We need a six-axis industrial arm that hangs from an overhead linear track. It's for machine shops that load heavy housings into machining cells where the floor has to stay clear for trucks. The building deck stops short of the machines and nothing may be hung above them, so the track has to carry the arm out past the deck and back. Expect about twelve a year. I'd like to build one for around €170,000 without the control cabinet, which someone else supplies.

The arm handles 260 kg, gripper included, with the load's centre up to 300 mm off the tool flange (ISO 9409-1-160-6-M10). It should reach at least 2.7 m from its vertical axis to the wrist centre, turn a full circle with no dead sector, and swing a quarter turn in 2.5 s at full reach with the load on. Track travel is at least 2.2 m, end to end in 2.5 s. Fully out, the arm's vertical axis must stand at least 1.9 m ahead of the front deck bolts. Chips and coolant mist come up from the machines.

The deck has twelve M24 bolts at three stations 3,060 mm apart. Each station has four, 230 mm apart along the track and 1,310 mm across. It carries 9 t. The fixed part of the track gets 7.6 m by 1.7 m, and track, drive and cabling together may hang 950 mm below the deck. Supply is 400 V three-phase, 25 kW. People work nearby, so if the control fails at full speed, something solid must stop the track and the three main joints, and one failed guide must not drop the machine.

## Design

**What the numbers ask for**

I take 1.8 t for the arm, 0.18 t for its mounting plate, 0.26 t of load and 2.2 t for the moving track. These are estimates until parts are weighed. The moving track as drawn already comes nearer 2.4 t, which shifts the sums below by up to 5%. The arm, plate and load weigh 22 kN. Reaching forward, their centre lies about 1 m ahead of the vertical axis, J1. That overhang rules the track; payload at full reach rules the arm.

**Getting past the deck edge**

A trolley on a fixed rail needs a rail above the machines, which is forbidden. A two-stage telescope would shorten the frame, but 7.6 m is enough for one stage, and a second set of guides costs money. So one beam slides out of a frame bolted to the deck.

The rails could sit on the beam with the carriages at the frame's mouth. The overhang would be slightly shorter, but the rails would then travel out over chips and coolant. I put the rails inside the frame and the carriages on the beam's tail, so only bare beam goes out over the chips.

The carriages sit in two groups 2.0 m apart, the front one 2.4 m behind J1. The front four carry (22 kN × 5.4 m + 22 kN × 2.3 m) / 2.0 m = 85 kN, or 21 kN each, and up to about 25 kN on one side when the arm reaches out diagonally. Size 55 roller carriages are rated at 168 kN.

**A beam sized by stiffness**

The beam is a welded S355 box, 940 wide and 340 deep, with 20 mm plates, four 15 mm webs and seven diaphragms. At a floor window the bottom plate keeps 600 × 20 mm. With the beam's own weight, 90 kN m over 0.32 m puts 23 MPa there. Sag at J1 from 22 kN is about 22,000 × 2,400² × 4,400 / (3 × 210,000 × 7.5×10⁸) = 1.2 mm, so depth is there for stiffness.

Laser-cut plate suits twelve a year and the price; large castings would need patterns of 5 to 7 m. Welding distorts, so beam and frame are stress-relieved before their seats are milled. Grooves 8 mm deep carry the rails' load, and shims ground to 2.5 mm nominal take up the difference between the two widths.

**Moving 4.4 tonnes**

2.2 m in 2.5 s takes about 1.0 m/s. A 63 mm ball screw of 40 mm lead would manage that at 1,500 rpm, but over a span of 2.8 m it whirls near 2,000, so a faster cycle would be out of reach. I want 1.5 m/s in hand and use a module 5 helical rack and a 20-tooth pinion of 53 mm pitch radius.

A motor in line with the pinion would hang too low: 570 mm from deck to gearbox face plus 286 mm of motor leaves 94 mm for the gearbox. A 14.5:1 worm gearbox lays the motor flat. Peak force is 14 kN, or 743 N m at the pinion against 1,000 N m for the gearbox. 14 kN / 4,440 kg gives 3.2 m/s², before the rotor's own inertia. At 1.5 m/s the motor turns at 3,900 of its 4,000 rpm.

The energy chain loops under one girder. Beside the frame it would use up the width.

**Keeping weight off the shoulder**

With the J3 drive at the elbow, J2 would carry everything beyond it: about 8 kN m for the link and the weight at the elbow, plus another 8 kN m of forearm moment. Instead J3 sits on the shoulder axis and turns a 420 mm crank, with a parallel rod to the elbow. The two moments go to separate drives:

- J2: (650 kg × 1.05 m + 240 kg × 0.5 m) × 9.81 = 7.9 kN m.
- J3: payload 260 × 9.81 × 2.24 m = 5.7 kN m, about 8.1 with forearm and wrist.

Both take a 250:1 cycloidal reducer of the same size, rated at 9 kN m. A 48 N m motor gives 48 × 250 × 0.75 = 9 kN m. The controller keeps J3 − J2 between −62° and +55°, because the rod's lever shrinks to about 210 mm at the end.

J1 has a hollow 180:1 reducer. I estimate 5,600 kg m² at full reach, so 12 kN m peak gives 2.1 rad/s² and a quarter turn in about 1.7 s. The tilting moment is about 22 kN m against 34 rated.

**Three wrist drives behind the elbow**

Three 15 kg motors at the wrist would add 45 × 9.81 × 1.67 = 0.74 kN m to J3 and use up most of its margin. They also don't belong in coolant. They sit behind the elbow and drive concentric shafts of 55, 40 and 20 mm.

J5 needs 260 × 9.81 × 0.57 = 1.45 kN m plus the hand's own weight. It has 12 N m × 2.75 × 71 × 0.73 = 1.7 kN m, which leaves 0.25 for a hand that brings about 0.1, and J4 has the same. J6 has about 1.0 kN m, rated at 950 N m.

**Material, process and price**

Base, turret, link, crank and elbow are sand-cast ductile iron, since most of them are hollow with thick flanges, which suits patterns even at twelve a year. The forearm extension is A356 aluminium because J3 carries it. Rod and motor plate are flame-cut S355.

The price aim settles the bought parts: one type of large servo for four axes, one type of small servo for three, and stock mitre gears. Seventy-two mitre gears a year don't justify a bevel generator.

**Stopping a runaway**

The track brings ½ × 4,440 × 1.5² = 5.0 kJ, plus 14 kN over 0.1 m, plus the rotor. Its hydraulic buffers take 10 kJ. Four welded catches reach over or under the rails in case a carriage fails.

A fixed J1 stop would cost (70 + 60) / 375 rad = 20° of turn. The stop pin therefore slides 76 mm each way, and the axis keeps its full circle. Steel tubes fold behind it: 130 kN × 75 mm = 9.7 kJ, against an estimated 9.3 with the motor's power cut. J2 and J3 have crush tubes too.

Those on the deck are sized for a motor that still pushes with 20 kN m. On J2, polyurethane buffers would take 2 kJ at half their height, and over those 0.11 rad the motor alone would bring 2.2. Its steel tubes are 75 mm long and take 160 kN × 44 mm = 7.0 kJ, against 20 kN m × 0.19 rad = 3.8 kJ and an estimated 2.5 from arm and rotor. J3's tube is 90 mm long. One of 45 mm would take 3.8 kJ, all used up with the power cut; this one takes 160 kN × 54 mm = 8.6 kJ, against 3.8 + 3.4 from the motor + 0.4 from the forearm as it sinks further = 7.6. J2 ends at 69° from plumb and J3 at 57°, which costs about 10 mm of reach; any later, the crank would strike the J1 reducer.

**Cables**

The cables run through the beam, the J1 bore and the hollow link, and end at the elbow motors. Clamps above and below J1 spread the half turn over 760 mm, about 235° a metre. No cable there is thicker than 7.5 mm.

**Assembly and service**

The beam runs into the rails from the mouth with its carriages loose. They are tightened and greased from inside, through the floor windows. The arm is built on the ground, raised and held by twelve M20 screws. Reducers have grease nipples or plugs, and gauge holes mark each arm axis's zero.

**Check against the brief**

- Payload 260 kg at 300 mm: the drives of J2 to J5 hold it by calculation; castings, bearings and masses to be tested. J3 has only 0.9 kN m to spare, so forearm and wrist must be weighed before release.
- Reach 2.7 m: met, 3.03 m within the rod's limits.
- Full circle: met, ±180°.
- Quarter turn in 2.5 s: about 1.7 s by estimate; to be tested.
- Travel 2.2 m: met, 2.5 m. End to end about 2.15 s; to be tested.
- Axis 1.9 m ahead of the bolts: met, 2.18 m.
- Room 7.6 × 1.7 m, 950 mm deep: met, 6.97 × 1.50 m and 832 mm.
- Deck bolts and tool flange: met, twelve M24 holes at 3,060, 230 and 1,310 mm, and six M10 on a 160 mm circle with a 100 mm pilot.
- Deck load 9 t: not shown yet. The 7.25 t estimate, 7.5 t with payload, is too low: frame 3.5 t, beam with drive and tray 2.4 t and mounting plate 0.2 t make 6.1 t of track as drawn, not 5.45, and about 8.2 t in all. That leaves 0.8 t for errors, so the arm's 1.8 t has to be worked out part by part. If the deck yields more than the frame, the front bolt station takes about 6 t of the total and the rear one pushes up with about 1 t; on a stiff deck the front one takes about 8 t, since the front carriages hang almost under it. The deck's builder must confirm both cases, as well as the track buffers' push of about 80 kN (8 kJ over 0.1 m) in a runaway. If it can't take all of these, the deck must be strengthened there before anything is hung.
- 25 kW: to be tested. All motors at lasting power would draw 38 kW, so the work cycle must keep them apart.
- Mechanical stops: fitted on all four axes. The track's buffers and the deck's tubes for J2 and J3 allow for a motor that still pushes. On J1 that case is missed: 12 kN m over 0.2 rad adds 2.4 kJ, about 2 kJ more than its tube can take, so the power must be cut. A failed control may not do that, so before release J1 needs a stop that takes well over 9.3 + 2.4 = 11.7 kJ, since the 9.3 is an estimate and a longer fold lets the motor add more. Where it fits has to be worked out: the pocket ends 9 mm short of the holes of two cheek screws, so its tubes can't grow, and stiffer ones would load pin, slider and keeper harder. The two tubes on the link, which stop J3 against J2, miss that case too: the lower one takes 130 kN × 35 mm = 4.5 kJ, the falling forearm brings 4.4, and 20 kN m over 0.1 rad adds 2.0. They can't simply be longer, because the rod's waist has only 29 mm to the lower tube when the upper one starts to fold. That is already less than the upper tube's 35 mm, so it takes only 130 kN × 29 mm = 3.8 kJ before the waist meets the lower one. Rod and tubes have to be laid out anew together, also for a J2 that runs away while J3 is held. J2 and J3 are to be tested.
- Failed guide: catches provided; to be tested.
- Chips and coolant mist: to be tested. The rails lie inside the frame, but rack and pinion are open from below. Before release they need a cover that moves with the drive, such as bellows, because the gearbox's neck runs close under the teeth. Its guides and folded length have to be worked out: ahead of the drive it must cover 2.8 m with the beam in, and only 0.3 m of rack is left there with the beam out.
- €170,000: not costed; prices for bought parts, castings and weldments have to be gathered first. The shared motors and reducers, welded plate and stock gears serve it.

The model doesn't have these changes yet: it still has the weaker J1 stop and the short tubes on the link, and it lacks the cover for rack and pinion.

Weak spots: the crush tubes have little margin and are renewed after a hit. That margin stays open until their energies are worked out again from weighed parts. The arm can reach its own beam, so the safety controller needs a keep-out zone, which the cabinet's supplier has yet to confirm. The frame needs a portal mill of about 7 m. Rails and rack run on behind the used travel, which is a saving still open.

design.py (build123d, millimetres) builds the pieces and their assembly, and ends with product, the parts list, where each made piece names the folder of its shop programs. Its other words: bodies: what moves as one, the first standing still; joins: how the copies of a body hold; joints: a tree, each at 0 in the pose drawn; stops: copies that meet at the end of a range; loops: pins that close a linkage; couples: gears, screws, belts and cables; followers: pushed along until they touch; order: each copy with the way it comes from, and how far; show: about six seconds of the product at work; stands: false if it is held, hung or bolted down; mounted: what a wall, door or bench holds; pushed: stays until it is moved on; yearly: how many are made in a year; spec: the ratings, loads, sizes and flows of such a product; drives: what moves each axis; tools: tool points with their payload; harnesses: wires and cables with their ends, holds and runs, cut to length; tolerances: datums, sizes and fits that matter, by piece. Part 1 of 6:

FILE: design.py
"""Six-axis 260 kg arm, hung from the nose of an overhead cantilever track."""

import math
from collections import defaultdict, namedtuple
from contextlib import contextmanager

from build123d import *


# Track, base and turret are measured from J1 on the base's mounting face; link and crank from the shoulder, the forearm from
# the elbow, the wrist from its centre. An outline lists corners (a, b) or (a, b, radius); a turned profile (diameter, level).

# ---- axes
STROKE, OVERTRAVEL = 2500, 20
SHOULDER = (370, -750)
LINK, CRANK, ELBOW_OFFSET, FOREARM, HAND = 1050, 420, 200, 1670, 270
LINK_LEAN = 2
PAYLOAD = 260
J1_RANGE, J2_RANGE, J3_MOST, J3_TO_J2 = 180, 69, 57, (-62, 55)  # J2 from plumb; J3_TO_J2 keeps the parallelogram open

# ---- shop standards
DRAFT, STOCK = 1.5, 4  # on sand castings
SKIM = 2.5  # off each face of a flame-cut plate
WELD_STOCK = 5  # on a face that is milled after welding
EDGE_BREAK = 0.5  # on the cut edges of plates that are not tumbled
PLAY = 0.03  # off a shaft that slides into its bore
BORING_HEAD = 100
TIGHT, BEARING_TIGHT = 0.03, 0.013  # interference of a pressed ring or pin, and of a ball bearing
PITCH = {3: 0.5, 4: 0.7, 6: 1, 8: 1.25, 10: 1.5, 12: 1.75, 14: 2, 16: 2, 18: 1, 20: 2.5, 23: 1, 24: 3, 40: 1.5}
CLEAR = {3: 3.4, 4: 4.5, 6: 6.6, 8: 9, 10: 11, 12: 13.5, 14: 16, 16: 17.5, 20: 22, 24: 26}
SINK = {6: 11, 8: 15, 10: 17, 12: 20, 14: 23, 16: 26, 20: 33, 24: 40}
HEAD = {3: (5.5, 2.5), 4: (7, 3), 6: (10, 5), 8: (13, 6), 10: (16, 8), 12: (18, 10), 14: (21, 12), 16: (24, 14), 20: (30, 17), 24: (36, 19)}  # ISO 4762, all of class 12.9: head, key
KEY, KEY_LENGTH, KEY_SEAT, KEY_HUB = 6, 18, 3.5, 2.8  # DIN 6885 A
SHAFT_CLIP = {20: (19, 1.2), 40: (37.5, 1.75), 50: (47, 2), 55: (52, 2)}  # DIN 471: groove, thickness
BORE_CLIP = {80: (83.5, 2.5), 90: (93.5, 3)}  # DIN 472
CLIP_PLAY = 0.1
DOWEL, DOWEL_LENGTH = 12, 30  # ISO 2338
ZERO_HOLE = (6, 8)  # a pair across each joint takes a two-pin gauge at the axis's zero
SEAM, J4_SEAM_X, HAND_SEAM_X = (6, 2.5), 30, 194  # a V-groove, and where it runs round the J4 reducer and the hand ring
BEARINGS = {  # bore, outside, width, grams, as sold
    "Shoulder bearing": (220, 270, 24, 3000, "sealed ball bearing 61844, 220 x 270 x 24"),
    "Elbow bearing": (70, 110, 31, 1070, "taper roller bearing 33014, 70 x 110 x 31"),
    "Rod bearing": (50, 80, 40, 760, "sealed double row cylindrical roller bearing NNF 5010, 50 x 80 x 40"),
    "J4 shaft bearing": (55, 90, 18, 390, "sealed ball bearing 6011, 55 x 90 x 18"),
    "J5 shaft bearing": (40, 80, 30.2, 590, "sealed double row angular contact ball bearing 3208, 40 x 80 x 30.2"),
    "J5 gear bearing": (55, 72, 9, 83, "sealed ball bearing 61811 C3, 55 x 72 x 9"),
    "J5 steady bearing": (40, 68, 15, 190, "sealed ball bearing 6008 C3, 40 x 68 x 15"),
    "Tilt bearing": (60, 78, 10, 110, "sealed ball bearing 61812 C3, 60 x 78 x 10"),
    "Pinion bearing": (40, 52, 7, 34, "sealed ball bearing 61808 C3, 40 x 52 x 7"),
    "Gear bearing": (20, 42, 12, 69, "sealed deep groove ball bearing, clearance C3, 20 x 42 x 12"),
}
NEEDLE, THRUST, THRUST_SHIM, END_PLAY = (20, 26, 16), (20, 35, 4), (20.1, 34, 1), 0.03  # HK 2016, AXK 2035 between its washers
INPUT_SEAL, ELBOW_SEAL, J4_SEAL = (60, 90, 8), (90, 110, 12), (55, 80, 8)  # DIN 3760
INPUT_O_RING, PORT_O_RING, CORD, GLAND, FLOOR_GAP = 72, 8, 3, 2.3, 0.2  # bores, cord, its squeezed height, air under the J1 reducer

# ---- guide frame
FRAME_FRONT, FRAME_REAR, SILL_X = -2030, -8660, -8560
PLATE, WEB = 20, 15
FRAME_LOW, FRAME_HIGH = 10, 420  # between bottom flange and roof
SOFFIT = FRAME_LOW - PLATE
FRAME_WEB_Y, FLANGE_Y = 583, 420
MOUTH = FRAME_FRONT + WEB
RIB_XS, RIB_WIDTH = [-2290 - 1530 * k for k in range(5)], 95
END_RIB_Y, LASHING_LUG, LASHING_LUG_AT = 250, 80, (-8630, 235)
ROOF_EDGE = [(MOUTH, 600), (-2090, 715), (-2450, 715), (-2510, 660), (-2620, 660), (-2650, 695), (-3860, 695), (-3920, 655), (-4020, 655), (-4060, 695),
             (-5100, 695), (-5120, 715), (-5540, 715), (-5560, 695), (-8140, 695), (-8160, 715), (-8590, 715), (-8700, 610)]
FLANGE_EDGE = [(MOUTH, FLANGE_Y), (MOUTH, 600), (-2150, 715), (-2480, 715), (-2530, 675), (-2670, 675), (-2700, 715), (-3880, 715), (-3950, 675), (-4100, 675),
               (-4130, 715), (SILL_X, 715), (SILL_X, FLANGE_Y)]
SILL_EDGE = [(SILL_X, 750), (-8860, 750, 30), (-8860, 600), (-8830, 570)]
DECK_BOLTS = [(x + dx, y) for x in RIB_XS[::2] for dx in (-115, 115) for y in (-655, 655)]  # M24
SILL_HOLES = [(-8620, 680), (-8790, 680), (-8610, 370)]
ROOF_HOLES = [(x, y) for x in (-3120, -3440, -3640) for y in (-630, 630)]
FLANGE_HOLES = [(-2205, -470), (-2240, -470), (-7285, -560)]
JACK_LUG, JACK_LUG_AT = (220, 110, 60), (-8850, 510)
MOUTH_PLATE_Y, MOUTH_SCREW_ZS, MOUTH_STRIP = 478, (50, 215, 380), 40
RAIL_Z, RAIL_LENGTH, RAIL_PITCH = 210, 6480, 60
RAIL_SEAT_COUNT, RAIL_GROOVE = 3, 8  # the groove's walls take the rail's load, down and up
RAIL_SEAT = (RAIL_LENGTH // RAIL_SEAT_COUNT, 80, 30)
RAIL_WIDTH, RAIL_HEIGHT, RAIL_WAIST, RAIL_GRIP, GUIDE_HEIGHT = 53, 44, 40, 22, 70  # size 55 roller guide, ISO 12090-1
BLOCK_LENGTH, BLOCK_STEEL, BLOCK_WIDTH, BLOCK_BODY, BLOCK_FLANGE, BLOCK_GAP = 232, 174, 140, 96, 18, 10
BLOCK_HOLES = (95, 116)
RAIL_Y, BLOCK_SHIM = FRAME_WEB_Y - RAIL_SEAT[2] + RAIL_GROOVE, 2.5
RACK_MODULE, RACK_TEETH, RACK_SIDE, RACK_LENGTH, RACK_COUNT = 5, 60, 50, 1000, 6
RACK_PITCH, RACK_BACKLASH = RACK_LENGTH / RACK_TEETH, 0.005  # of the module, off rack and pinion each
RACK_HELIX = math.acos(math.pi * RACK_MODULE / RACK_PITCH)
RACK_FRONT, RACK_Y, RACK_BACK = -2600, FLANGE_Y + RACK_MODULE, FLANGE_Y + RACK_SIDE
RACK_HOLES = [(-125 * (k + 0.5), 27) for k in range(8)]
RACK_SEAT, RACK_REBATE, RACK_STRAP = (2 * RACK_LENGTH, 60, 20), (36, 10), (160, 26)
RACK_Z = SOFFIT - RACK_SEAT[2] + RACK_REBATE[1] - RACK_SIDE
STOP_BLOCK, STOP_Z, STOP_SCREWS = (90, 100, 90), 360, (50, 50)
BUFFER_D, BUFFER_LENGTH, BUFFER_STROKE, BUFFER_STUD, BUFFER_AT = 100, 330, 100, (24, 25), (525, 362)  # a runaway at 1.5 m/s and peak force brings 8 kJ
CAM_STRIP, CAM_SCREWS = (160, 30, 15), [(-60, 0), (60, 0)]

# ---- beam
NOSE, TAIL, NOSE_CUT = 470, -4650, 110
BEAM_Y, BEAM_LOW, BEAM_HIGH, INNER_WEB_Y = 470, 40, 380, 345
BEAM_MID = (BEAM_LOW + BEAM_HIGH) / 2
WEB_HOLE, WEB_OVAL = 170, 240
WEB_OVAL_XS, WEB_HOLE_XS = (160, -160), [-450 - 250 * k for k in (0, 1, 2, 3, 4, 5, 6, 10, 11, 12, 13, 14)]
WINDOW, WINDOW_XS = (690, 340), [-830 - 990 * k for k in range(4)]
DIAPHRAGM_XS, DIAPHRAGM_HOLE, CABLE_NOTCH = (300, -300, -1325, -2400, -3305, -4400, -4630), (440, 150), (110, 80)
TONGUE_X, TONGUE_WIDTH, NOSE_LUG, EYE_Z = (410, 670), 90, (40, -75), -40  # lug: thickness, underside; the eye tows the beam, and is no lifting point
PAD, PAD_LEDGE, PAD_XS, BLOCK_STEP = (500, 149, 30), 10, (-2400, -4400), 240  # the blocks stay on the rails through the buffers' stroke
PAD_FACE = RAIL_Y - GUIDE_HEIGHT - BLOCK_SHIM - BEAM_Y
NIPPLE_HOLE, ACCESS_HOLE = 26, 40  # the blocks are tightened and greased from inside the beam, through its windows
CATCH, CATCH_PLACES = (60, 80, 60), [(-2690, 275), (-4110, 145)]  # should a block fail: over the rail in front, under it at the tail
STRIKER_AT = (-2580, 350)
ADAPTER, ADAPTER_CORNER = (780, 800), 110
ADAPTER_GRIP = 19
MAST_WINDOW = (-270, 70, -70, 70, 40)  # in adapter and beam
EYE_BOLT_D = 24  # thread, major diameter
EYE_BOLT_PITCH = 3  # thread pitch
EYE_BOLT_L = 36  # thread length below the collar
EYE_BOLT_COLLAR = 50  # collar diameter
EYE_BOLT_E = 18  # collar height
EYE_BOLT_OUTER = 90  # ring, outer diameter
EYE_BOLT_INNER = 50  # ring, inner diameter
EYE_BOLT_H = 90  # from the seat to the ring's top

# ---- slide drive
PINION_TEETH, PINION_WIDTH, PINION_BORE, PINION_KEY = 20, 48, 48, (14, 3.8)
PINION_R = PINION_TEETH * RACK_PITCH / 2 / math.pi
PINION_AT, PINION_Z = (-3095, RACK_Y - PINION_R), RACK_Z + (RACK_SIDE - PINION_WIDTH) / 2
END_WASHER = (64, 8)
GEARBOX_TOP, GEARBOX_HEIGHT, GEARBOX_X, GEARBOX_Y, GEARBOX_FLANGE, GEARBOX_PILOT = -130, 180, 104, (-208, 104), (138, 118, 16), (130, 56)
GEARBOX_NECK, WORM_Y, WORM_LENGTH, SLIDE_RATIO = 285, -125, 360, 14.5
GEARBOX_SCREWS, GEARBOX_RIBS = [(x, y) for x in (-122, 122) for y in (-20, 100)], (-200, -50, 10, 70)
DRIVE_Z, MOUNT_TOP = GEARBOX_TOP - GEARBOX_HEIGHT / 2, GEARBOX_TOP + PLATE
BRACKET_X, BRACKET_Y, MOUNT_Y = (-3330, -2940), (130, 410), 495
BRACKET_HOLE, BRACKET_FRONT_HOLES, BRACKET_SIDE_HOLES = 46, [(200, -27), (255, -64), (310, -27), (364, -64)], [(x, -45) for x in (-3010, -3100, -3260)]
BRACKET_EAR, DRIVE_SEAT = 60, 10  # over each ear the beam has a seat, milled in one clamping with its block pads
BRACKET_TOP = BEAM_LOW - DRIVE_SEAT
DRIVE_SEAT_XS = (BRACKET_X[0] - BRACKET_EAR / 2, BRACKET_X[1] + BRACKET_EAR / 2)
BRACKET_SCREW_YS = (205, 290, 375)
BRACKET_SCREWS = [(x, y) for x in DRIVE_SEAT_XS for y in BRACKET_SCREW_YS]
MESH_SLOT, MESH_SLOT_WIDTH, WASHER = 8, 18, (17, 30, 3)  # the bracket slides on its screws to set the mesh
LUBRICATOR, LUBRICATOR_AT, LUBRICATOR_STUD = (52, 100), (-3275, 395), (12, 9)
SWITCH_X, SWITCH_YS, SWITCH_SHELF, SWITCH_GAP, SWITCH_LENGTH, SWITCH_NUT = -3285, (530, 570, 610), -62, 4, 65, 4
SWITCHES = {"out": "Limit switch", "home": "Home switch", "in": "Limit switch"}
SWITCH_TRIPS = (OVERTRAVEL / 2 + CAM_STRIP[0] / 2, CAM_STRIP[0] / 4 - STROKE, -STROKE - OVERTRAVEL / 2 - CAM_STRIP[0] / 2)  # out, home, in
SWITCH_FOOT_SCREWS = [(SWITCH_X - 22, 460), (SWITCH_X + 22, 460)]

# ---- energy chain, tray and junction box
CHAIN_Y, CHAIN_WIDTH, CHAIN_HEIGHT, CHAIN_WALL, CHAIN_PITCH, CHAIN_R = -565, 230, 80, 10, 75, 125
CHAIN_FIXED, CHAIN_LOOP, CHAIN_MOVING, CHAIN_TOP_Z = -5330, -5560, -3090, -52
CHAIN_LOW_Z = CHAIN_TOP_Z - 2 * CHAIN_R
ANCHOR, ANCHOR_PLACES = (36, 40, 70), [(CHAIN_FIXED + 19, CHAIN_Y + dy) for dy in (-84, 84)]
CHAIN_SCREWS = [(CHAIN_MOVING + 20, CHAIN_Y + dy) for dy in (-90, 90)]
STOUT, SHEET, THIN, TRAY_RIM = 8, 5, 3, 60
TRAY_Z, TRAY_REAR, TRAY_FRONT, TRAY_YS, TRAY_R = CHAIN_LOW_Z - CHAIN_HEIGHT / 2 - 2, -4330, -2640, (-695, -435, -200), 380
TRAY_INNER_EDGE = [(-3150, -200), (-3280, -350), (-3850, -350), (-3850, -425), (TRAY_REAR, -425)]
TRAY_SEAM, TRAY_KINK, STRINGER_Y, STRINGER_DEPTH = -3150, -3130, -546, 40
PAN_HOLES = [(-3130, -655), (-3045, -655), (-2930, -655), (-2845, -585), (-3040, -385)]  # for plug welds
TRAY_STRAP, TRAY_STRAP_PLACES = (40, 90), [(-3720, -610), (-3720, -430)]
HANGER_X, HANGER_Y, HANGER_HOLE = (-2980, -2670), (-300, -230), (190, 95)
HANGER_SCREWS = [(x, -360) for x in (-2960, -2825, -2690)]
HANGER_HOLE_AT, HANGER_CLAMP_AT = (sum(HANGER_X) / 2, TRAY_Z + 12 + HANGER_HOLE[1] / 2), (sum(HANGER_X) / 2, HANGER_Y[0] + 30)
HANGER_HOLE_R, EDGE_GUARD = 30, (2, 7)  # the guard's wall, and its reach over the sheet
LIP_HOLE, LIP_HOLES = 22, [(-260, -20), (-260, -245)]
GUARD_FRONT, GUARD_Y, GUARD_Z = -2280, -30, -80
BOX_FRONT, BOX_WIDTH, BOX_DEPTH, BOX_BRIM = -5000, 230, 140, 30
BOX_SCREWS = [(x, CHAIN_Y + dy) for x in (-5290, -5040) for dy in (-133, 133)]
ANGLE_SCREWS = [(BOX_FRONT - 55, CHAIN_Y + dy) for dy in (-90, 90)]
BOX_REAR, BOX_GAP, BOX_SEAL = -5285, 2.8, (12, 4)  # the rear wall, and the sponge strips that fill the gap round both walls
GLAND_SCREWS = [(BOX_REAR + 32, y) for _, y in ANGLE_SCREWS]
ENTRY, ENTRY_HOLE, ENTRY_SCREWS = (147, 62, 17), (112, 52), (130, 32)  # split cable entry frame
Socket = namedtuple("Socket", "flange insert screws")
SOCKETS = {"Power socket": Socket((140, 43), (110, 34), (130, 32)), "Signal socket": Socket((93, 43), (64, 34), (83, 32))}  # bulkhead housings 24 B and 10 B
SOCKET_HEIGHT, SOCKET_DEPTH = 28, 16
PANEL = {"power A": "Power socket", "power B": "Power socket", "signal": "Signal socket"}
FRAME_SOCKETS = [((CHAIN_Y - 33, -52), 0), ((CHAIN_Y - 33, -116), 0), ((CHAIN_Y + 80, -84), 90)]  # place and turn, with room for the locking levers
FRAME_EARTH = (-5210, CHAIN_Y - 75)
Clamp = namedtuple("Clamp", "bore rise height width screws grip bolt")  # the halves part at the rise; the heads bear on the cap, at the grip
TRUNK_CLAMP, ARM_CLAMP, BRANCH_CLAMP = Clamp(50, 42, 74, 90, 66, 66, 80), Clamp(42, 42, 72, 90, 66, 62, 70), Clamp(25, 55, 78, 68, 48, 70, 80)
BEAM_CLAMP, TURRET_CLAMP = TRUNK_CLAMP._replace(bore=46), ARM_CLAMP._replace(rise=64, height=94, grip=82, bolt=90)
DRIVE_CLAMP, DRIVE_CLAMP_AT = Clamp(22, 24, 42, 60, 40, 33, 45), (-3180, -65)
CLAMP_LENGTH, CLAMP_SPLIT, CLAMP_SPACER = 30, 2, 13
FIXED_CLAMP_X, MOVING_CLAMP_X, BEAM_CLAMP_XS = CHAIN_FIXED + 18, CHAIN_MOVING + 18, (-2540, -1820, -1050)

# ---- servo motors: flange, body, pilot, bolt circle, screw, shaft (d, length, key width, keyway in the hub), ends of stator, brake and encoder, cap,
# power and encoder socket (width, place), power plug (thread, its length, diameter, length)
Motor = namedtuple("Motor", "flange body pilot circle screw shaft ends cap sockets plug")
LARGE = Motor(174, 160, 114.3, 200, 12, (35, 70, 10, 3.3), (204, 254, 286), 150, ((48, -20), (30, 29)), (40, 16, 46, 100))
SMALL = Motor(130, 126, 110, 145, 8, (24, 55, 8, 3.3), (165, 225, 255), 122, ((30, -20), (30, 20)), (23, 12, 27, 66))
MOTOR_FLANGE, MOTOR_PILOT = 18, 3
INPUT_GEAR = (60, 8, 92)  # diameter, from and to ahead of the motor's face
DRAW_SCREW, DRAW_LENGTHS = (12, 25), {"J1": 35, "J2": 90, "J3": 90}  # size and hold in the rotor's DIN 332 centre thread
WORM_COLLAR = (72, 90, 102)  # the worm's own bearings, drawn as a rib
# A cable's lasting current; its cores' size and its diameter on the track, and in the arm; the arm's loose earth wire
Feed = namedtuple("Feed", "amps mm2 d arm_mm2 arm_d earth_d")
FEEDS = {**dict.fromkeys(("Slide", "J1"), Feed(18, 4, 14.2, 4, 6.2, 4.2)), **dict.fromkeys(("J2", "J3"), Feed(22.5, 6, 15.5, 6, 7, 4.8)),
         **dict.fromkeys(("J4", "J5", "J6"), Feed(7, 1.5, 10, 1, 7.5, 0))}
BRAKE_CABLE = 5.5
MOTOR_PLUGS = {"Slide motor plug": ("Slide",), "J1 motor plug": ("J1",), "Shoulder motor plug": ("J2", "J3"), "Wrist motor plug": ("J4", "J5", "J6")}

# ---- cycloidal reducers, from the seat of the case's flange: spigot, flange and body (d, level), carrier (d, from, to, bore), floor,
# screws of case and carrier (count, size, circle, grip), ratio
Reducer = namedtuple("Reducer", "spigot flange body carrier floor case_screws carrier_screws ratio")
J1_UNIT = Reducer((480, -5), (550, 35), (480, 129), (370, 40, 164, 130), 39, (18, 16, 515, 35), (12, 20, 300, 42), 180)
J2_UNIT = Reducer((398, -25), (464, 28), (398, 65), (352, -14, 105, 62), -15, (16, 16, 430, 28), (8, 20, 345, 24), 250)
J3_UNIT = J2_UNIT._replace(carrier_screws=(8, 20, 345, 29))
J2_NOSE, J2_INPUT_TIP, MAIN_BEARING = 380, 176, (6, 8)  # the main bearing is drawn as a rib of the carrier
J4_UNIT = Reducer((212, -10), (262, 84), (214, 90), (196, -9, 95, 74), -10, (12, 10, 238, 58), (12, 12, 168, 72), 71)
J5_UNIT = Reducer((190, -46), (232, 16), (186, 46), (160, -54, 32, 66), -46, (12, 10, 212, 16), (10, 12, 132, 72), 71)
J6_UNIT = Reducer((160, -30), (226, 19), (160, 20), (144, -21, 26, 38), -22, (12, 10, 196, 8), (12, 10, 123, 11), 61)

# ---- base
FOOT, FOOT_CORNER, FOOT_THICK, FOOT_GRIP = (740, 720), 70, 34, 31
DRUM = [(650, -30), (646, -72), (612, -84), (600, -286), (568, -286), (558, -122), (540, -114), (420, -114), (400, -136), (0, -136), (0, -30)]
BASE_ROOM, BASE_FLOOR, CABLE_BORE = 550, -85, 120
BASE_BOX, BASE_BOX_WALL = (-470, 200, -160), 20  # rear face, half width, underside
BASE_DOWELS = [(0, -338), (0, 338)]
DRUM_PAD, DRUM_PAD_HOLES, DRUM_PAD_POCKET = (250, 330, -190, -110, 8), [(312, -170), (312, -130)], (190, 312, -175, -125, 10)  # the pocket lies over the pad
DRUM_LUG, DRUM_LUG_LOW = (-430, -288, -30, 30, 6), -265  # drives J1's stop pin
# The mast holds the cables high on J1's axis, so that 760 mm of them share its twist
MAST_X, MAST_KNEE, MAST_CLAMP_ZS, MAST_SCREWS, BASE_EARTH = -172, 190, (100, 250), [(-205, -30), (-205, 30)], (-190, -95)
PANEL_SCREWS = [(y, z) for y in (-188, 188) for z in (-25, -80, -135)]
BASE_SOCKETS, BATTERY_AT, BOARD_AT = [(y, -77) for y in (-70, -10, 50)], (130, -80), (-135, -80)
BATTERY_CASE, BATTERY_FLANGE, BATTERY_SCREWS = (76, 76, 75), (92, 100, 10), (60, 90)  # four D cells
BOARD, BOARD_HOLES, STANDOFF = (70, 56, 1.6), (60, 46), 10

# ---- turret
DECK_TOP, DECK_LOW, DECK_D, CHEEK_SEAT = -294, -345, 640, -425
DECK_X, DECK_Y, DECK_RAIL_Y, DECK_SHELF = (-80, 425), 345, 255, -306
DECK_WINDOW = (105, 290, -208, -78, 20)  # lets the crank rise
TIE_X, TIE_TOP, TIE_SCREW_YS = (455, 505), -395, (-322, -282, 282, 322)
TIE_EDGE, TIE_HOLE_AT = [(DECK_Y, TIE_TOP, 8), (DECK_Y, CHEEK_SEAT, 2), (258, CHEEK_SEAT), (258, -515, 6), (225, -515, 6), (200, -467, 12)], (0, -432)
FORK_LUG, FORK_LUG_XS = (130, 545, -420), (0, 355)  # width, reach, underside
FORK_POCKET = (363, 527, -402, -357, 6)  # for a truck's forks, through both lugs of a side
J1_MOTOR_AT, J1_MOTOR_Z = (-112, 134), -348
J1_PORTS, J1_PIN_ANGLE = [(-50, -160), (50, 160)], 130  # grease in and out; the pin clocks the reducer to its motor
DECK_CLAMP_AT, STAY_CLAMP_Z, STAY_SCREWS = (225, -15), -540, [(110, -30), (110, 30)]
P_CLIP, P_CLIP_REACH, P_CLIP_TAB, P_CLIP_SPOT = (21, 26, 20), 24, 2, (76, 1)  # DIN 3016: bore, outside, width
DECK_CLIPS, DECK_CLIP_ANGLES, CHEEK_CLIP_AT = [(-190, -50), (-116, -248), (-275, 30)], (250, 315, 80), (130, -570)
CHEEK_Y, CHEEK_R, MOTOR_RECESS = (260, 345), 235, 240
MOTOR_Y, MOTOR_OFFSET = {-1: 330, 1: 340}, {-1: (0, 0), 1: (120, 135)}  # the far motor lies behind its cheek, off the axis by radius and angle
CHEEK_EDGE = [(-60, CHEEK_SEAT), (-60, -455), (50, -615), (150, -675), (370, -750), (592, -675), (525, CHEEK_SEAT)]
CHEEK_SCREW_STEP, CHEEK_SCREW_YS, CHEEK_GRIP = 90, (282, 320), 92  # every head clears the base's skirt
CHEEK_SCREW_XS = [-20 + CHEEK_SCREW_STEP * k for k in range(5)]
CHEEK_SCREWS = [(x, CHEEK_SCREW_YS[1]) for x in CHEEK_SCREW_XS] + [(x, CHEEK_SCREW_YS[0]) for x in CHEEK_SCREW_XS[2:]]
CHEEK_DOWELS = [(x, CHEEK_SCREW_YS[0]) for x in (70, 395)]
CHEEK_PORT_R, CHEEK_PORT_ANGLE, CHEEK_PORT_Y = 104, {-1: 90, 1: 50}, {-1: MOTOR_Y[-1], 1: CHEEK_Y[1]}  # grease in above the axis, out below it
CHEEK_WEB, CHEEK_RING, RAIL_POCKET, RAIL_END_POCKETS = 36, 440, (48, 60), [((28, 34), -50, 287), ((50, 34), 384, 315)]
CHEEK_POCKETS = [[(-25, -471, 6), (66, -600, 10), (160, -656), (348, -656), (348, -471, 8)], [(392, -471, 8), (392, -620), (554, -620), (515, -471, 8)]]
CHEEK_CHAMFERS = {-1: 4, 1: 32}
CHEEK_TAPS = [(205, a + da) for a in (-45, 45, 225) for da in (-4, 4)]  # radius, angle: lifting points
CHEEK_TAP_SPOT = (36, 6)
SEAT_Y, FLANGE_THICK = 190, 45  # where link and crank meet their reducers

# ---- end stops: buffers (diameter, height, stud, its length) on cast lugs. They are steel tubes that fold at an even force,
# which spares castings and bearings; the drives' peak torque leaves them whole, and after a runaway they are renewed.
J2_OVERRUN, J3_OVERRUN, ROD_OVERRUNS = 1, 0.5, (-0.5, 1)  # degrees from the end of the range to the buffer
# J1's pin slides, so that the axis has its full turn: at 182 degrees one of the slider's buffers meets the end of the deck's pocket.
STOP_PIN, STOP_PIN_X, STOP_SLEEVE = (50, 68, 60), 375, (70, 36)  # pin: diameter, height, depth in the slider
STOP_SLIDER, STOP_TRAVEL, STOP_PLAY = (75, 140, 70), 76, 0.5
J1_BUFFER, J1_BUFFER_WALL = (50, 110, 12, 18), 3.5  # 130 kN over 75: a runaway at full reach and load brings 9.3 kJ with the rotor
STOP_POCKET = (STOP_SLIDER[0] + 2 * STOP_PLAY, STOP_SLIDER[1] + 2 * (J1_BUFFER[1] + STOP_TRAVEL), STOP_SLIDER[2] + STOP_PLAY)
STOP_POCKET_R, STOP_TROUGH, STOP_TROUGH_LOW = 12, (142, 590), (-390, 8)  # the underside, and its taper, which clears the crank
KEEPER, KEEPER_GRIP, KEEPER_SCREWS = (136, 526, 25), 12, [(dx, y) for dx in (-53, 53) for y in (-220, -120, -60, 0, 60, 120, 220)]
LINK_BUFFER, LINK_BUFFER_WALL = (50, 75, 16, 25), 4  # 160 kN over 44: a runaway whose motor still pushes brings 6.3 kJ with the rotor
LINK_BUFFER_AT, LINK_LUG_X = (88, -518), (340, 400)
LINK_LUG = [(36, DECK_LOW), (36, -568, 40), (140, -568, 45), (140, -510, 4), (200, -510, 20), (240, -415), (240, DECK_LOW)]
STOP_DOG, STOP_DOG_Y = [(0, 122), (0, 262, 4), (45, 245, 8), (55, 45)], 45  # from the buffer's face and the shoulder's height, as it strikes
J3_BUFFER, J3_BUFFER_WALL = (50, 90, 12, 18), 4  # 160 kN over 54, before iron meets: a runaway with full load whose motor still pushes brings 7.6 kJ with the rotor
ROD_BUFFER, ROD_BUFFER_WALL = (50, 60, 12, 18), 3.5  # 130 kN, which the rod's bearings bear, over 35: the falling forearm brings 4.4 kJ
CRANK_BUFFER_AT, CRANK_LUG_X = (-168, -430), (398, 443)
CRANK_LUG = [(-124, DECK_LOW), (-124, -470, 30), (-212, -470, 30), (-240, -415), (-240, DECK_LOW)]
CRANK_EAR = [(0, 200), (0, 345, 3), (-85, 325), (-85, 200)]  # measured like the dog
LUG_WEB_X, LUG_WEB_YS, LUG_WEB_LOW = (310, 424), {-1: 208, 1: 130}, -420

# ---- main link: distance from the shoulder, rear, front, half width
LINK_ROWS = [(0, -150, 150, 118), (120, -125, 166, 120), (250, -85, 164, 134), (370, -125, 160, 142), (605, -130, 160, 170), (880, -130, 98, 170), (LINK, -62, 56, 170)]
LINK_WALL, LINK_CORNER, LINK_HUB = 14, 16, (350, 126)
HUB_SLOT, HUB_SLOT_Z = 80, -30  # the cables' way in
HUB_RELIEF, HUB_RELIEF_Y = 320, -86  # the rod passes here
HUB_ROOM = [(274, -104), (280, -101), (280, -78), (310, -59), (310, 94), (290, 104)]  # keeps the wall even on the near side
HUB_RIB = (100, 170, -84, -38)  # inside the hub at front and rear; they feed the journal from the flange as it freezes
JOURNAL_Y, JOURNAL_SHOULDER, JOURNAL_HOLLOW = (-161, -135), 236, 176  # the link's second bearing, in the crank
FRONT_RIB, FRONT_RIB_Y = [(155, -80), (205, -200, 6), (155, -235)], (-40, -16)
FORK = [(850, 62), (905, 96), (LINK + 100, 96)]  # notch: distance, half width
LINK_ROOM_END, LINK_THROAT = 832, (-95, 70, 48)
# The core runs on into both prongs, down to their bosses: distance, rear, front, inner and outer side
PRONG_ROOM, PRONG_CORNER, PRONG_FLOOR = [(825, -108, 90, 70, 152), (900, -100, 71, 116, 150), (980, -68, 52, 118, 148)], 12, 160
ELBOW_BOSS, ELBOW_BOSS_Y, ELBOW_CORE = 150, 293, 98
ELBOW_PIN, ELBOW_SEAT, ELBOW_SEAL_Y, ELBOW_SHOULDER_Y = 90, 80, 204, 220  # pins are turned from quenched and tempered bar
ELBOW_SHIM, ELBOW_END_PLATE = (90, 109.8, 1), 84
CAP_THICK, CAP_SCREWS, CAP_GRIP = 14, (6, 8, 130), 5
LINK_COVER, LINK_COVER_AT, LINK_WINDOW = (150, 260), (-140, 25, -560), (100, 200)
FEED_RIB = (46, 36)  # inside the back, from the far flank to each end of the window's frame, which they feed as it freezes
ROD_BUFFER_ROOM, ROD_BUFFER_BOSS = 72, (100, 32)  # the recess in which a buffer folds, and the boss behind it

# ---- crank and rod
CRANK_BORE, CRANK_ROOT, EYE, CRANK_HUB = 262, 110, 114, (318, -133)  # hub
ROD_Y, ROD_THICK, ROD_TAPS = -141, 50, (-655, -720)
ROD_EDGE = [(-34, 0), (-34, -570, 150), (-42, -630, 100), (-38, -LINK), (38, -LINK), (38, -560, 150),
            (12, -380, 150), (12, -270, 60), (44, -190, 60), (44, 0)]  # the waist clears the lower buffer until the upper one has folded by 29 of its 35
ROD_LIP, ROD_LIP_BORE = 4, 72
PIN_HEAD, PIN_SEAT, PIN_SCREWS = (100, 14), 60, (4, 8, 80)

# ---- elbow housing and forearm
FOREARM_AXIS = (0, -ELBOW_OFFSET)
HOUSING_REAR, HOUSING_FRONT, RING_THICK, EXTENSION_FRONT = -135, 840, 8, 1290
HOUSING = [(272, HOUSING_REAR - STOCK), (272, -60), (236, -10), (206, 90), (176, 200), (166, 260), (166, 750), (186, 765), (260, 805), (260, HOUSING_FRONT + STOCK)]
HOUSING_ROOM = [(150, -12), (196, 10), (180, 90), (142, 260), (142, HOUSING_FRONT + STOCK + 1)]
GEAR_ROOM, PINION_ROOM, J6_PINION_ROOM, BULKHEAD, BULKHEAD_BORE = 150, 64, (74, -106), -49, 78
LUG_Y, LUG_R, LUG_GROOVE = 88, 85, (24, 50, -92)  # groove for the cables: half width, root radius, floor
LUG_SPOT, SPACER_Y = (100, 2), 57  # the lug is clamped between the pin's shoulder and the spacer
LUG_EDGE = [(HOUSING_REAR - STOCK, -200), (HOUSING_REAR - STOCK, -32), (-70, -10), (0, 0), (80, 25), (112, -70), (215, -135), (150, -200)]
TOOL_PADS, TOOL_PAD = [(-75, 142), (30, 118), (290, 94), (465, 94), (640, 94)], (36, 84)  # place, height over the forearm's axis
SIDE_PAD, LIFTING_PAD = (0, -175, 80, 30, 122), (816, -152)
HOUSING_LIP, HOUSING_LIP_AT = [(188, HOUSING_REAR - STOCK), (188, -120), (100, -117)], (0, -268)  # backs the motor plate under the J4 motor
RING_SPIGOT, RING_BORE, JOINT_SCREWS, JOINT_FLANGE = (170, 6), 140, (12, 12, 226), 22
JOINT_SEAT, JOINT_WASHER = (194, 8), (13, 30, 6)  # the flange's milled back: root, cutter's width; 70 kN a screw put 170 MPa on it
JOINT_DOWEL = (16, 50)  # takes J4's peak torque at 150 MPa, should the faces slip
JOINT_DOWEL_ZONE = 0.03  # the position of its holes; two such zones lie within a spigot's least play of 0.07, so the pieces interchange
EXTENSION = [(260, 844), (260, 869), (250, 874), (202, 874), (194, 870), (160, 905), (160, 1185), (176, 1200), (262, 1250), (262, EXTENSION_FRONT + STOCK)]
EXTENSION_BORE, EXTENSION_PADS = 124, [(1010, 92), (1160, 92)]
SEAL_WALL = [(EXTENSION_BORE, 1245), (68, 1262)]  # shuts the J4 reducer's grease room
J4_FLOOR, J4_PORT_X, J4_WAY_R = EXTENSION_FRONT + J4_UNIT.spigot[1] - 1, 1258, 88  # grease in above the axis, out below it
MOTOR_PLATE_X = -190
MOTOR_PLATE_EDGE = [(40, -92, 4), (40, -34, 6), (86, -34, 6), (96, -48, 6), (145, -60, 10), (145, -245, 10), (74, -362, 20)]
PLATE_EAR = [(-190, -60, 6), (-190, -290, 6), (-118, -290, 10)]  # on the near side, for the rod bracket
BRACKET_EDGE = [(MOTOR_PLATE_X, -290), (MOTOR_PLATE_X, -48), (-405, 55), (-CRANK, 0), (-440, -53), (-245, -165, 30), (-245, -290, 10)]
BRACKET_FOOT_SCREWS, BRACKET_FOOT_DOWELS, BRACKET_GRIP = (-82, -120, -175, -230, -268), (-147.5, -202.5), 34
PLATE_SCREWS, PLATE_DOWELS, PLATE_GRIP = [(60, -58), (102, -232), (82, -274)], [(0, -108), (-124, -205)], 35
PINION_WAY, PLATE_CLAMP_X = 70, -151

# ---- wrist drive
WRIST_MOTORS = {"J4": 270, "J5": 30, "J6": 150}  # angle round the forearm's axis
SPUR_MODULE, SPUR_WIDTH, PINION_HUB, PINION_NECK, PINION_START = 2, 20, 38, 42.5, MOTOR_PLATE_X + 6
SPUR_TEETH = {"J4": (24, 66), "J5": (24, 66), "J6": (31, 59)}
STEADIED, PINION_BEARING_X = ("J4", "J5"), BULKHEAD + 1  # the long pinions' noses run in the bulkhead
MOTOR_R = SPUR_MODULE * sum(SPUR_TEETH["J4"]) / 2
BACKLASH = 0.06  # of the module, off each wheel
GEAR_X = {"J4": -72, "J5": -102, "J6": HOUSING_REAR + SHAFT_CLIP[20][1]}
GEAR_HUBS = {"J4": (66, 10), "J5": (84, 13), "J6": (34, 0.8)}
J4_GEAR_RECESS = (90, 5)  # takes the J5 gear's hub, whose bearing rides on the end of the J4 tube
J4_BEARING_X = GEAR_X["J4"] + SPUR_WIDTH + GEAR_HUBS["J4"][1]
GEAR_SEATS = {"J4": (GEAR_X["J4"] + J4_GEAR_RECESS[1], J4_BEARING_X), **{axis: (GEAR_X[axis], GEAR_X[axis] + SPUR_WIDTH) for axis in ("J5", "J6")}}
Shaft = namedtuple("Shaft", "d bore rear front")
SHAFTS = {"J4": Shaft(55, 44, -78, EXTENSION_FRONT + 29), "J5": Shaft(40, 25, -108, FOREARM - 53), "J6": Shaft(20, 0, -147, FOREARM - 24)}
SHAFT_LEAD = 0.5
# Two oil-filled bushes steady the J6 shaft in the J5 tube, and a ball bearing the tube in its sleeve: neither whirls under 3000 rpm.
STEADY_BUSH, STEADY_XS = (20.08, 24.8, 30), (460, 1030)  # set with oil-tolerant retaining compound, from a mandrel with a depth stop
STEADY_BEARING_X = 1400
Mitre = namedtuple("Mitre", "module teeth face bore hub back pin")  # back and pin are measured from the apex
LARGE_MITRE, SMALL_MITRE = Mitre(3, 26, 12, 40, 60, 75, 57), Mitre(2.5, 20, 12, 20, 34, 48, 39)
MITRE_KEY, CROSS_PIN = 64, (6, 32)
SIDE_MODULE, SIDE_TEETH, SIDE_HUB, SIDE_GEAR_Y = 2.5, 26, (28, 2), 83
IDLER_X = SIDE_MODULE * SIDE_TEETH
LAY_X = 2 * IDLER_X
GREASE_INLET, GREASE_WAY = (-19, SIDE_PAD[1]), 5
GREASE_PORTS = {"forearm": [("-Z", -337, (-112, 0), 18)], "wrist": [("+Z", 68, (0, 0), 22), ("+X", 68, (0, 0), 22)],  # way, level, place, depth
                "tilt": [("+Z", 61, (150, 0), 35), ("-Z", -61, (150, 0), 35)]}

# ---- wrist
WRIST_REAR = EXTENSION_FRONT + J4_UNIT.carrier[2] - FOREARM
NECK = [(216, WRIST_REAR - STOCK), (216, -264), (206, -256), (180, -247), (146, -234), (130, -218), (125, -195), (122, -10)]
NECK_ROOM = [(86, WRIST_REAR - STOCK - 1), (86, -235), (100, -225), (100, -67), (88, -55), (88, -10)]
KNUCKLE, KNUCKLE_Y = [(112, -70), (130, -56), (134, 0), (132, 14), (172, 34), (172, 72)], (-66, 68)
KNUCKLE_ROOM = [(68, -71), (68, -42), (98, -34), (98, 73)]
SLEEVE, SLEEVE_FLANGE, SLEEVE_BORE, SLEEVE_RELIEF, SLEEVE_TIP = 94, (116, 10), 70, -248, -69
TILT_RING, TILT_RING_Y = 238, (70, 118)
HAND_RING, HAND_RING_X = 226, (180, 222)
TILT_BLOCK = [(90, 13, 10), (122, 58, 8), (190, 62)]
TILT_WEB = [(25, 116), (205, 78, 8)]
SIDE_Y = (-68, -80, -124)  # inner face, seam and outer face of the side case
SIDE_EDGE = [(-62, 34, 15), (-22, 62, 30), (177, 62, 10)]
SIDE_SPIGOT, SIDE_BORE, SIDE_POCKET, SIDE_CHAMFER, SIDE_GRIP = 60, 36, (76, 25), 6, 33
SIDE_SCREWS, SIDE_LID_SCREWS = [(127, 46), (162, 40)], [(-14, 45)]
SIDE_DOWEL_AT = (-50, 0)  # with the idler's pin it lines up the bearings of plate and cover
BREATHER, BREATHER_AT = (30, 26, 12, 10), (145, -96)
J5_COVER, J5_COVER_SCREWS = (186, 28), (3, 6, 90)
TOOL_FLANGE, TOOL_FLANGE_THICK = 240, 26
TOOL_RIM, TOOL_PILOT, TOOL_SCREWS, TOOL_DOWEL = (200, 6), (100, 8), (6, 10, 160), 10  # ISO 9409-1-160-6-M10


# ================================================================ sketches and features
# A way ("+Y") is the side that a face looks to; a level is its coordinate; a point on it gives the other two coordinates in order.
WAYS = {sign + name: axis.direction * int(sign + "1") for name, axis in zip("XYZ", (Axis.X, Axis.Y, Axis.Z)) for sign in "+-"}
STANDING = (Align.CENTER, Align.CENTER, Align.MIN)
CUT = Mode.SUBTRACT
CENTRE = [(0, 0)]
Feature = namedtuple("Feature", "kind way level points d depth more")
FEATURES = []  # the machined and folded features of what has been built, in order


def spot(way, level, at=(0, 0)):
    a, b = at
    return Vector({"X": (level, a, b), "Y": (a, level, b), "Z": (a, b, level)}[way[-1]])


def seat(way, level, at=(0, 0), x=None, turn=0):
    """The place of a piece whose z looks along way and whose x along x."""
    plane = Plane(spot(way, level, at), x_dir=WAYS[x or ("-Z" if "X" in way else "+X")], z_dir=WAYS[way])
    return plane.location * Rot(0, 0, turn)


def y_way(side):
    return "+Y" if side > 0 else "-Y"


def polar(r, angle, at=(0, 0)):
    return at[0] + r * math.cos(math.radians(angle)), at[1] + r * math.sin(math.radians(angle))


def circle(screws, at=(0, 0), half_step=True):
    count, _, d = screws[:3]
    return [polar(d / 2, (k + half_step / 2) * 360 / count, at) for k in range(count)]


def grid(steps, at=(0, 0)):
    return [(at[0] + i * steps[0] / 2, at[1] + j * steps[1] / 2) for i in (-1, 1) for j in (-1, 1)]


def both_sides(half):
    return [*half, *[(a, -b, *r) for a, b, *r in reversed(half)]]


def left_and_right(half):
    return [*half, *[(-a, *rest) for a, *rest in reversed(half)]]


def motor_holes(motor, at=(0, 0)):
    return circle((4, motor.screw, motor.circle), at)


def clamp_holes(clamp, at):
    return [(at[0], at[1] + side * clamp.screws / 2) for side in (-1, 1)]


def outline(corners, discs=()):
    """A polygon with its rounded corners, and discs (a, b, diameter) joined to it."""
    points = [c[:2] for c in corners]
    clockwise = sum(p[0] * q[1] - p[1] * q[0] for p, q in zip(points, points[1:] + points[:1])) < 0
    with BuildSketch() as flat:
        if points:
            Polygon(*(points[::-1] if clockwise else points), align=None)
        for a, b, r in (c for c in corners if len(c) == 3 and c[2]):
            fillet(flat.vertices().sort_by_distance((a, b, 0))[0], r)
        for a, b, d in discs:
            with Locations((a, b)):
                Circle(d / 2)
    return flat.sketch


def span(a0, a1, b0, b1, r=0):
    return outline([(a0, b0, r), (a1, b0, r), (a1, b1, r), (a0, b1, r)])


def oblong(size, at=(0, 0), r=0):
    return span(at[0] - size[0] / 2, at[0] + size[0] / 2, at[1] - size[1] / 2, at[1] + size[1] / 2, r)


def octagon(size, corner, r=0):
    a, b = size[0] / 2, size[1] / 2
    return outline(both_sides([(a, b - corner, r), (a - corner, b, r), (corner - a, b, r), (-a, b - corner, r)]))


def slab(axis, start, end, sketch, draft=0, mode=Mode.ADD):
    """Extrudes a sketch along an axis; with draft it narrows toward the end."""
    plane = Plane(spot(axis, start), x_dir=WAYS["+Y" if axis == "X" else "+X"], z_dir=WAYS["-Y" if axis == "Y" else "+" + axis])
    solid = extrude(sketch, abs(end - start), dir=(0, 0, 1), taper=draft, mode=Mode.PRIVATE)
    if spot(axis, end - start).dot(plane.z_dir) < 0:
        solid = solid.mirror(Plane.XY)
    add(solid.moved(plane.location), mode=mode)


def turned(axis, outside, inside=(), at=(0, 0), mode=Mode.ADD):
    """Revolves the profile between an outside and a bore about an axis."""
    back = list(inside) or [(0, z) for d, z in (outside[0], outside[-1]) if d]
    place = seat("+" + axis, 0, at)
    section = outline([(d / 2, z) for d, z in [*outside, *back[::-1]]]).moved(place * Plane.XZ.location)
    revolve(section, Axis(place.position, WAYS["+" + axis]), mode=mode)


def discs(axis, start, end, d, points=CENTRE, mode=Mode.ADD):
    with Locations(*[seat("+" + axis, min(start, end), p) for p in points]):
        Cylinder(d / 2, abs(end - start), align=STANDING, mode=mode)


def stepped(start, *steps, edge=0.5):
    """A shaft's profile from steps (diameter, end), chamfered at both ends; a negative edge gives a bore's lead-ins."""
    profile, z = [], start
    for d, end in steps:
        profile += [(d, z), (d, end)]
        z = end
    if not edge:
        return profile
    first, last = steps[0][0], steps[-1][0]
    return [(first - 2 * edge, start), (first, start + abs(edge)), *profile[1:-1], (last, z - abs(edge)), (last - 2 * edge, z)]


def lathed(outside, inside=()):
    FEATURES.append(Feature("profile", "+Z", 0, CENTRE, 0, 0, (outside, inside)))
    turned("Z", outside, inside)


def machined(kind, way, level, points, d, depth, steps, more=None):
    """Cuts a round tool's shape, given as (diameter, depth), at each point."""
    FEATURES.append(Feature(kind, way, level, points, d, depth, more))
    with BuildPart() as tool:
        turned("Z", [(across, -deep) for across, deep in steps])
    with Locations(*[seat(way, level, p) for p in points]):
        add(tool.part, mode=CUT)


def drill_point(d, depth):
    return [(d, depth), (0, depth + 0.3 * d)]


def drilled(way, level, points, d, depth):
    machined("drill", way, level, points, d, depth, [(d, -STOCK), *drill_point(d, depth)])


def reamed(way, level, points, d, depth):
    machined("ream", way, level, points, d, depth, [(d, -1), *drill_point(d, depth + 1)])


def tapped(way, level, points, size, depth):
    core = size - PITCH[size]
    machined("tap", way, level, points, size, depth, [(size, -1), (size, depth), (core, depth), *drill_point(core, depth + 2.5 * PITCH[size])])


def tapped_through(way, level, points, size, thick):
    tapped(way, level, points, size, thick + 2.5 * PITCH[size])


def sunk(way, level, points, size, depth, grip):
    """Counterbored holes for cap screws."""
    machined("sink", way, level, points, SINK[size], depth, [(SINK[size], -1), (SINK[size], depth)])
    drilled(way, level - int(way[0] + "1") * depth, points, CLEAR[size], grip + 1)


def bored(way, level, d, depth, points=CENTRE, cored=0, lead=1):
    """A flat-bottomed bore, opened from a hole of size cored; one with a lead-in chamfer is a fit."""
    if lead and d > BORING_HEAD:
        d = round(d + d / 4000, 2)  # milled to the middle of H9
    mouth = [(d + 2 * lead, -1), (d + 2 * lead, 0), (d, lead)] if lead else [(d, -1)]
    machined("bore", way, level, points, d, depth, [*mouth, (d, depth)], (cored, lead))


def faced(way, level, a0, a1, b0, b1):
    FEATURES.append(Feature("face", way, level, [(a0, b0), (a1, b1)], 0, 0, None))
    slab(way[1], level, level + int(way[0] + "1") * (STOCK + 1), span(a0, a1, b0, b1), mode=CUT)


def channel(way, level, a0, a1, b0, b1, depth):
    """A groove or rebate that runs out at both ends."""
    FEATURES.append(Feature("channel", way, level, [(a0, b0), (a1, b1)], 0, depth, None))
    slab(way[1], level, level - int(way[0] + "1") * depth, span(a0, a1, b0, b1), mode=CUT)


def edges_broken(axis):
    """Bevels the cut edges on both faces of a plate that lies across the axis."""
    flats = faces().filter_by(Axis((0, 0, 0), WAYS["+" + axis]))
    FEATURES.append(Feature("edge break", "+" + axis, 0, CENTRE, 0, EDGE_BREAK, max(flats, key=lambda f: f.area)))
    chamfer(flats.edges(), EDGE_BREAK)


def slot_outline(ends, width):
    with BuildSketch() as flat:
        SlotCenterPoint((Vector(ends[0]) + Vector(ends[1])) / 2, ends[1], width)
    return flat.sketch


def pocketed(way, level, at, size, r):
    """Walls and floor of a cored pocket."""
    FEATURES.append(Feature("pocket", way, level, grid(size, at), 2 * r, size[2], None))
    slab(way[1], level, level - int(way[0] + "1") * size[2], oblong(size, at, r), mode=CUT)


def journal(way, level, d, length, lead=1):
    """Milled round a cast boss."""
    out, clear = int(way[0] + "1"), d + 6 * STOCK
    FEATURES.append(Feature("journal", way, level, CENTRE, d, length, lead))
    turned(way[1], [(clear, level - out * length), (clear, level)], [(d, level - out * length), (d, level - out * lead), (d - 2 * lead, level)], mode=CUT)


def back_faced(way, level, at, d, width, rim):
    """The back of a flange, milled from the rim in to d by a side cutter that reaches round it from way."""
    end = level - int(way[0] + "1") * width
    FEATURES.append(Feature("back face", way, level, [at], d, width, rim))
    turned(way[1], [(rim + 1, level), (rim + 1, end)], [(d, level), (d, end)], at, CUT)


def seam_groove(axis, d, level):
    width, depth = SEAM
    turned(axis, [(d + 2 * depth, level - width), (d + 2 * depth, level + width)], [(d - 2 * depth, level)], mode=CUT)


def zero_hole(way, level, at):
    reamed(way, level, [at], *ZERO_HOLE)


def grease_ways(way, level, points, wall):
    drilled(way, level, points, GREASE_WAY, wall + 1)
    tapped(way, level, points, 8, 12)

def bore_groove(way, level, d, at=(0, 0)):
    """For a DIN 472 ring that lies on the level."""
    groove, thick = BORE_CLIP[d]
    machined("bore groove", way, level, [at], groove, thick + CLIP_PLAY, [(groove, -thick - CLIP_PLAY), (groove, 0)], d)


def shaft_groove(d, level, side):
    """For a DIN 471 ring on that side of the level."""
    groove, thick = SHAFT_CLIP[d]
    start, end = sorted((level, level + side * (thick + CLIP_PLAY)))
    FEATURES.append(Feature("shaft groove", "+Z", start, CENTRE, groove, end - start, d))
    turned("Z", [(d + 1, start), (d + 1, end)], [(groove, start), (groove, end)], mode=CUT)


def key_seat(d, z):
    reach = (KEY_LENGTH - KEY) / 2
    FEATURES.append(Feature("key seat", "+X", d / 2, [(0, z - reach), (0, z + reach)], KEY, KEY_SEAT, None))
    with BuildSketch() as slot:
        with Locations((0, z)):
            SlotOverall(KEY_LENGTH, KEY, rotation=90)
    slab("X", d / 2 - KEY_SEAT, d / 2 + 1, slot.sketch, mode=CUT)


def keyway(bore, start, end, width=KEY, depth=KEY_HUB):
    FEATURES.append(Feature("keyway", "+Z", start, CENTRE, width, end - start, bore / 2 + depth))
    slab("Z", start, end, span(0, bore / 2 + depth, -width / 2, width / 2), mode=CUT)


def tooth_gap(module, count, root_radius=0, helix=0, backlash=BACKLASH):
    """The gap between two involute teeth of 20 degrees, the first of them on +x."""
    r, pressure = module * count / 2 / math.cos(helix), math.atan(math.tan(math.radians(20)) / math.cos(helix))
    base, root, tip = r * math.cos(pressure), r - 1.25 * module, r + 1.2 * module

    def flank(radius, k):
        roll = math.acos(min(1, base / radius))
        half = math.pi / 2 / count - backlash * module / 2 / r + math.tan(pressure) - pressure - math.tan(roll) + roll
        return polar(radius, k * 360 / count + (1 - 2 * k) * math.degrees(half))

    foot = max(base, root)
    with BuildSketch() as gap:
        with BuildLine():
            for k in (0, 1):
                Spline(*[flank(foot + (tip - foot) * (i / 4) ** 1.5, k) for i in range(5)])
                if root < base:
                    Line(flank(root, k), flank(base, k))
            for radius in (root, tip):
                Line(flank(radius, 0), flank(radius, 1))
        make_face()
        if root_radius:
            fillet(gap.vertices().sort_by_distance((0, 0, 0))[:2], root_radius)
    return gap.sketch


def hobbed(module, count, start, end):
    """Cuts the teeth in a turned blank."""
    FEATURES.append(Feature("teeth", "+Z", start, CENTRE, module, end - start, count))
    gap = extrude(tooth_gap(module, count), end - start, dir=(0, 0, 1), mode=Mode.PRIVATE)
    with Locations((0, 0, start)), PolarLocations(0, count):
        add(gap, mode=CUT)


def blank_d(module, count):
    return module * (count + 2) - 0.1


def folded(axis, start, end, path, thick, radius=None):
    """A strip that is bent along the middle line path."""
    radius = radius or 1.2 * thick
    FEATURES.append(Feature("fold", "+" + axis, start, path, thick, end - start, radius))
    points = [Vector(p) for p in path]
    runs = [(q - p).normalized() for p, q in zip(points, points[1:])]
    faces = {1: [], -1: []}
    for p, before, after in zip(points, runs[:1] + runs, runs + runs[-1:]):
        across = Vector(0, 0, 1).cross(before + after) / (1 + before.dot(after)) * thick / 2
        turn = before.cross(after).Z
        for side in faces:
            corner = p + across * side
            faces[side].append((corner.X, corner.Y, 0 if abs(turn) < 1e-6 else radius + thick * (turn * side < 0)))
    slab(axis, start, end, outline(faces[-1] + faces[1][::-1]))


ADAPTER_SCREWS = [p for steps in ((724, 480), (724, 340), (460, 744), (320, 744)) for p in grid(steps)]
FOOT_SCREWS = grid((650, 490)) + grid((575, 560)) + grid((500, 630))
FOOT_TAPS = both_sides([(347, 185)]) + grid((380, 674))  # for screws that jack the foot off its dowels
J1_CASE_SCREWS = circle(J1_UNIT.case_screws, half_step=False)[:-2]  # two places lie over the crank's window
LINK_COVER_SCREWS = [(LINK_COVER_AT[1] + dy, LINK_COVER_AT[2] + dz) for dy in (-63, 63) for dz in (-110, 0, 110)]
FEED_RIB_ZS = [z for _, z in LINK_COVER_SCREWS[:3:2]]
RAIL_HOLES = [(RAIL_PITCH * (k + 0.5), 0) for k in range(RAIL_LENGTH // RAIL_PITCH)]
MOUTH_STRIP_SCREWS = [(MOUTH_PLATE_Y + MOUTH_STRIP / 2, z - MOUTH_SCREW_ZS[1]) for z in MOUTH_SCREW_ZS[::2]]
ANCHOR_SCREWS = [p for at in ANCHOR_PLACES for p in grid((ANCHOR[0] / 2, 0), at)[::2]]
PAD_PORTS = [(-BLOCK_STEP / 2, 0), (BLOCK_STEP / 2, 0)]
PAD_HOLES = [p for at in PAD_PORTS for p in grid(BLOCK_HOLES, at)]
BLOCK_PLACES = [(x + dx, RAIL_Z) for x in PAD_XS for dx, _ in PAD_PORTS]
BLOCK_SCREWS = [p for at in BLOCK_PLACES for p in grid(BLOCK_HOLES, at)]
RACK_SCREWS = [(RACK_FRONT - k * RACK_LENGTH + x, RACK_Y + y) for k in range(RACK_COUNT) for x, y in RACK_HOLES]
TRAY_STRAP_HOLES = both_sides([(0, TRAY_STRAP[1] / 2 - 15)])
TRAY_CLAMP_SCREWS = clamp_holes(TRUNK_CLAMP, (MOVING_CLAMP_X, CHAIN_Y)) + [p[::-1] for p in clamp_holes(TRUNK_CLAMP, HANGER_CLAMP_AT[::-1])]
TRAY_STRAP_SCREWS = [(x + dx, y + dy) for x, y in TRAY_STRAP_PLACES for dx, dy in TRAY_STRAP_HOLES]
STOP_XS = [STRIKER_AT[0] - STROKE * (side < 0) + side * (CATCH[0] / 2 + OVERTRAVEL + BUFFER_LENGTH + STOP_BLOCK[0] / 2) for side in (-1, 1)]
CAM_PLACES = [(SWITCH_X + trip, y) for trip, y in zip(SWITCH_TRIPS, SWITCH_YS)]
MOTOR_PLACES = {axis: polar(MOTOR_R, angle, FOREARM_AXIS) for axis, angle in WRIST_MOTORS.items()}
TIE_SCREWS = [(sum(TIE_X) / 2, y) for y in TIE_SCREW_YS]
JOINT_DOWEL_AT = (0, JOINT_SCREWS[2] / 2 - ELBOW_OFFSET)
J4_PORTS = [(way, side * EXTENSION[-1][0] / 2 - ELBOW_OFFSET) for way, side in (("+Z", 1), ("-Z", -1))]
SHOULDER_MOTOR_AT = {side: polar(*offset, SHOULDER) for side, offset in MOTOR_OFFSET.items()}
STOP_SLOT = both_sides([(STOP_PIN_X, STOP_TRAVEL + 0.8 * J1_BUFFER[1])])
STOP_KEEPER_SCREWS = [(STOP_PIN_X + dx, y) for dx, y in KEEPER_SCREWS]
J1_PIN, J2_PIN = polar(J1_UNIT.case_screws[2] / 2, J1_PIN_ANGLE), polar(J2_UNIT.carrier_screws[2] / 2, 0)
BRACKET_HOLES, BRACKET_DOWELS = ([(FLANGE_THICK / 2 - SEAT_Y, z) for z in zs] for zs in (BRACKET_FOOT_SCREWS, BRACKET_FOOT_DOWELS))


def cheek_ports(side, at=(0, 0)):
    return [polar(CHEEK_PORT_R, up * CHEEK_PORT_ANGLE[side], at) for up in (1, -1)]


def on_side(side, points):
    return [(x, side * y) for x, y in points]


def rod_buffer_seats():
    """Level and place of the two buffers that the rod's eyes meet, as the forearm rises and as it falls."""
    eyes = [polar(CRANK, 180 - limit - LINK_LEAN - overrun, (0, z)) for limit, overrun, z in zip(J3_TO_J2, ROD_OVERRUNS, (0, -LINK))]
    return [(round(x + EYE / 2 + ROD_BUFFER[1], 1), (ROD_Y + ROD_THICK / 2, round(z) + drift)) for (x, z), drift in zip(eyes, (-8, 8))]


# ================================================================ guide frame
def make_frame_roof():
    with BuildPart() as roof:
        slab("Z", FRAME_HIGH, FRAME_HIGH + PLATE, outline(both_sides(ROOF_EDGE)))
        discs("Z", FRAME_HIGH, FRAME_HIGH + PLATE, CLEAR[24], DECK_BOLTS, CUT)
        discs("Z", FRAME_HIGH, FRAME_HIGH + PLATE, CLEAR[14], ROOF_HOLES, CUT)
        edges_broken("Z")
    return roof.part
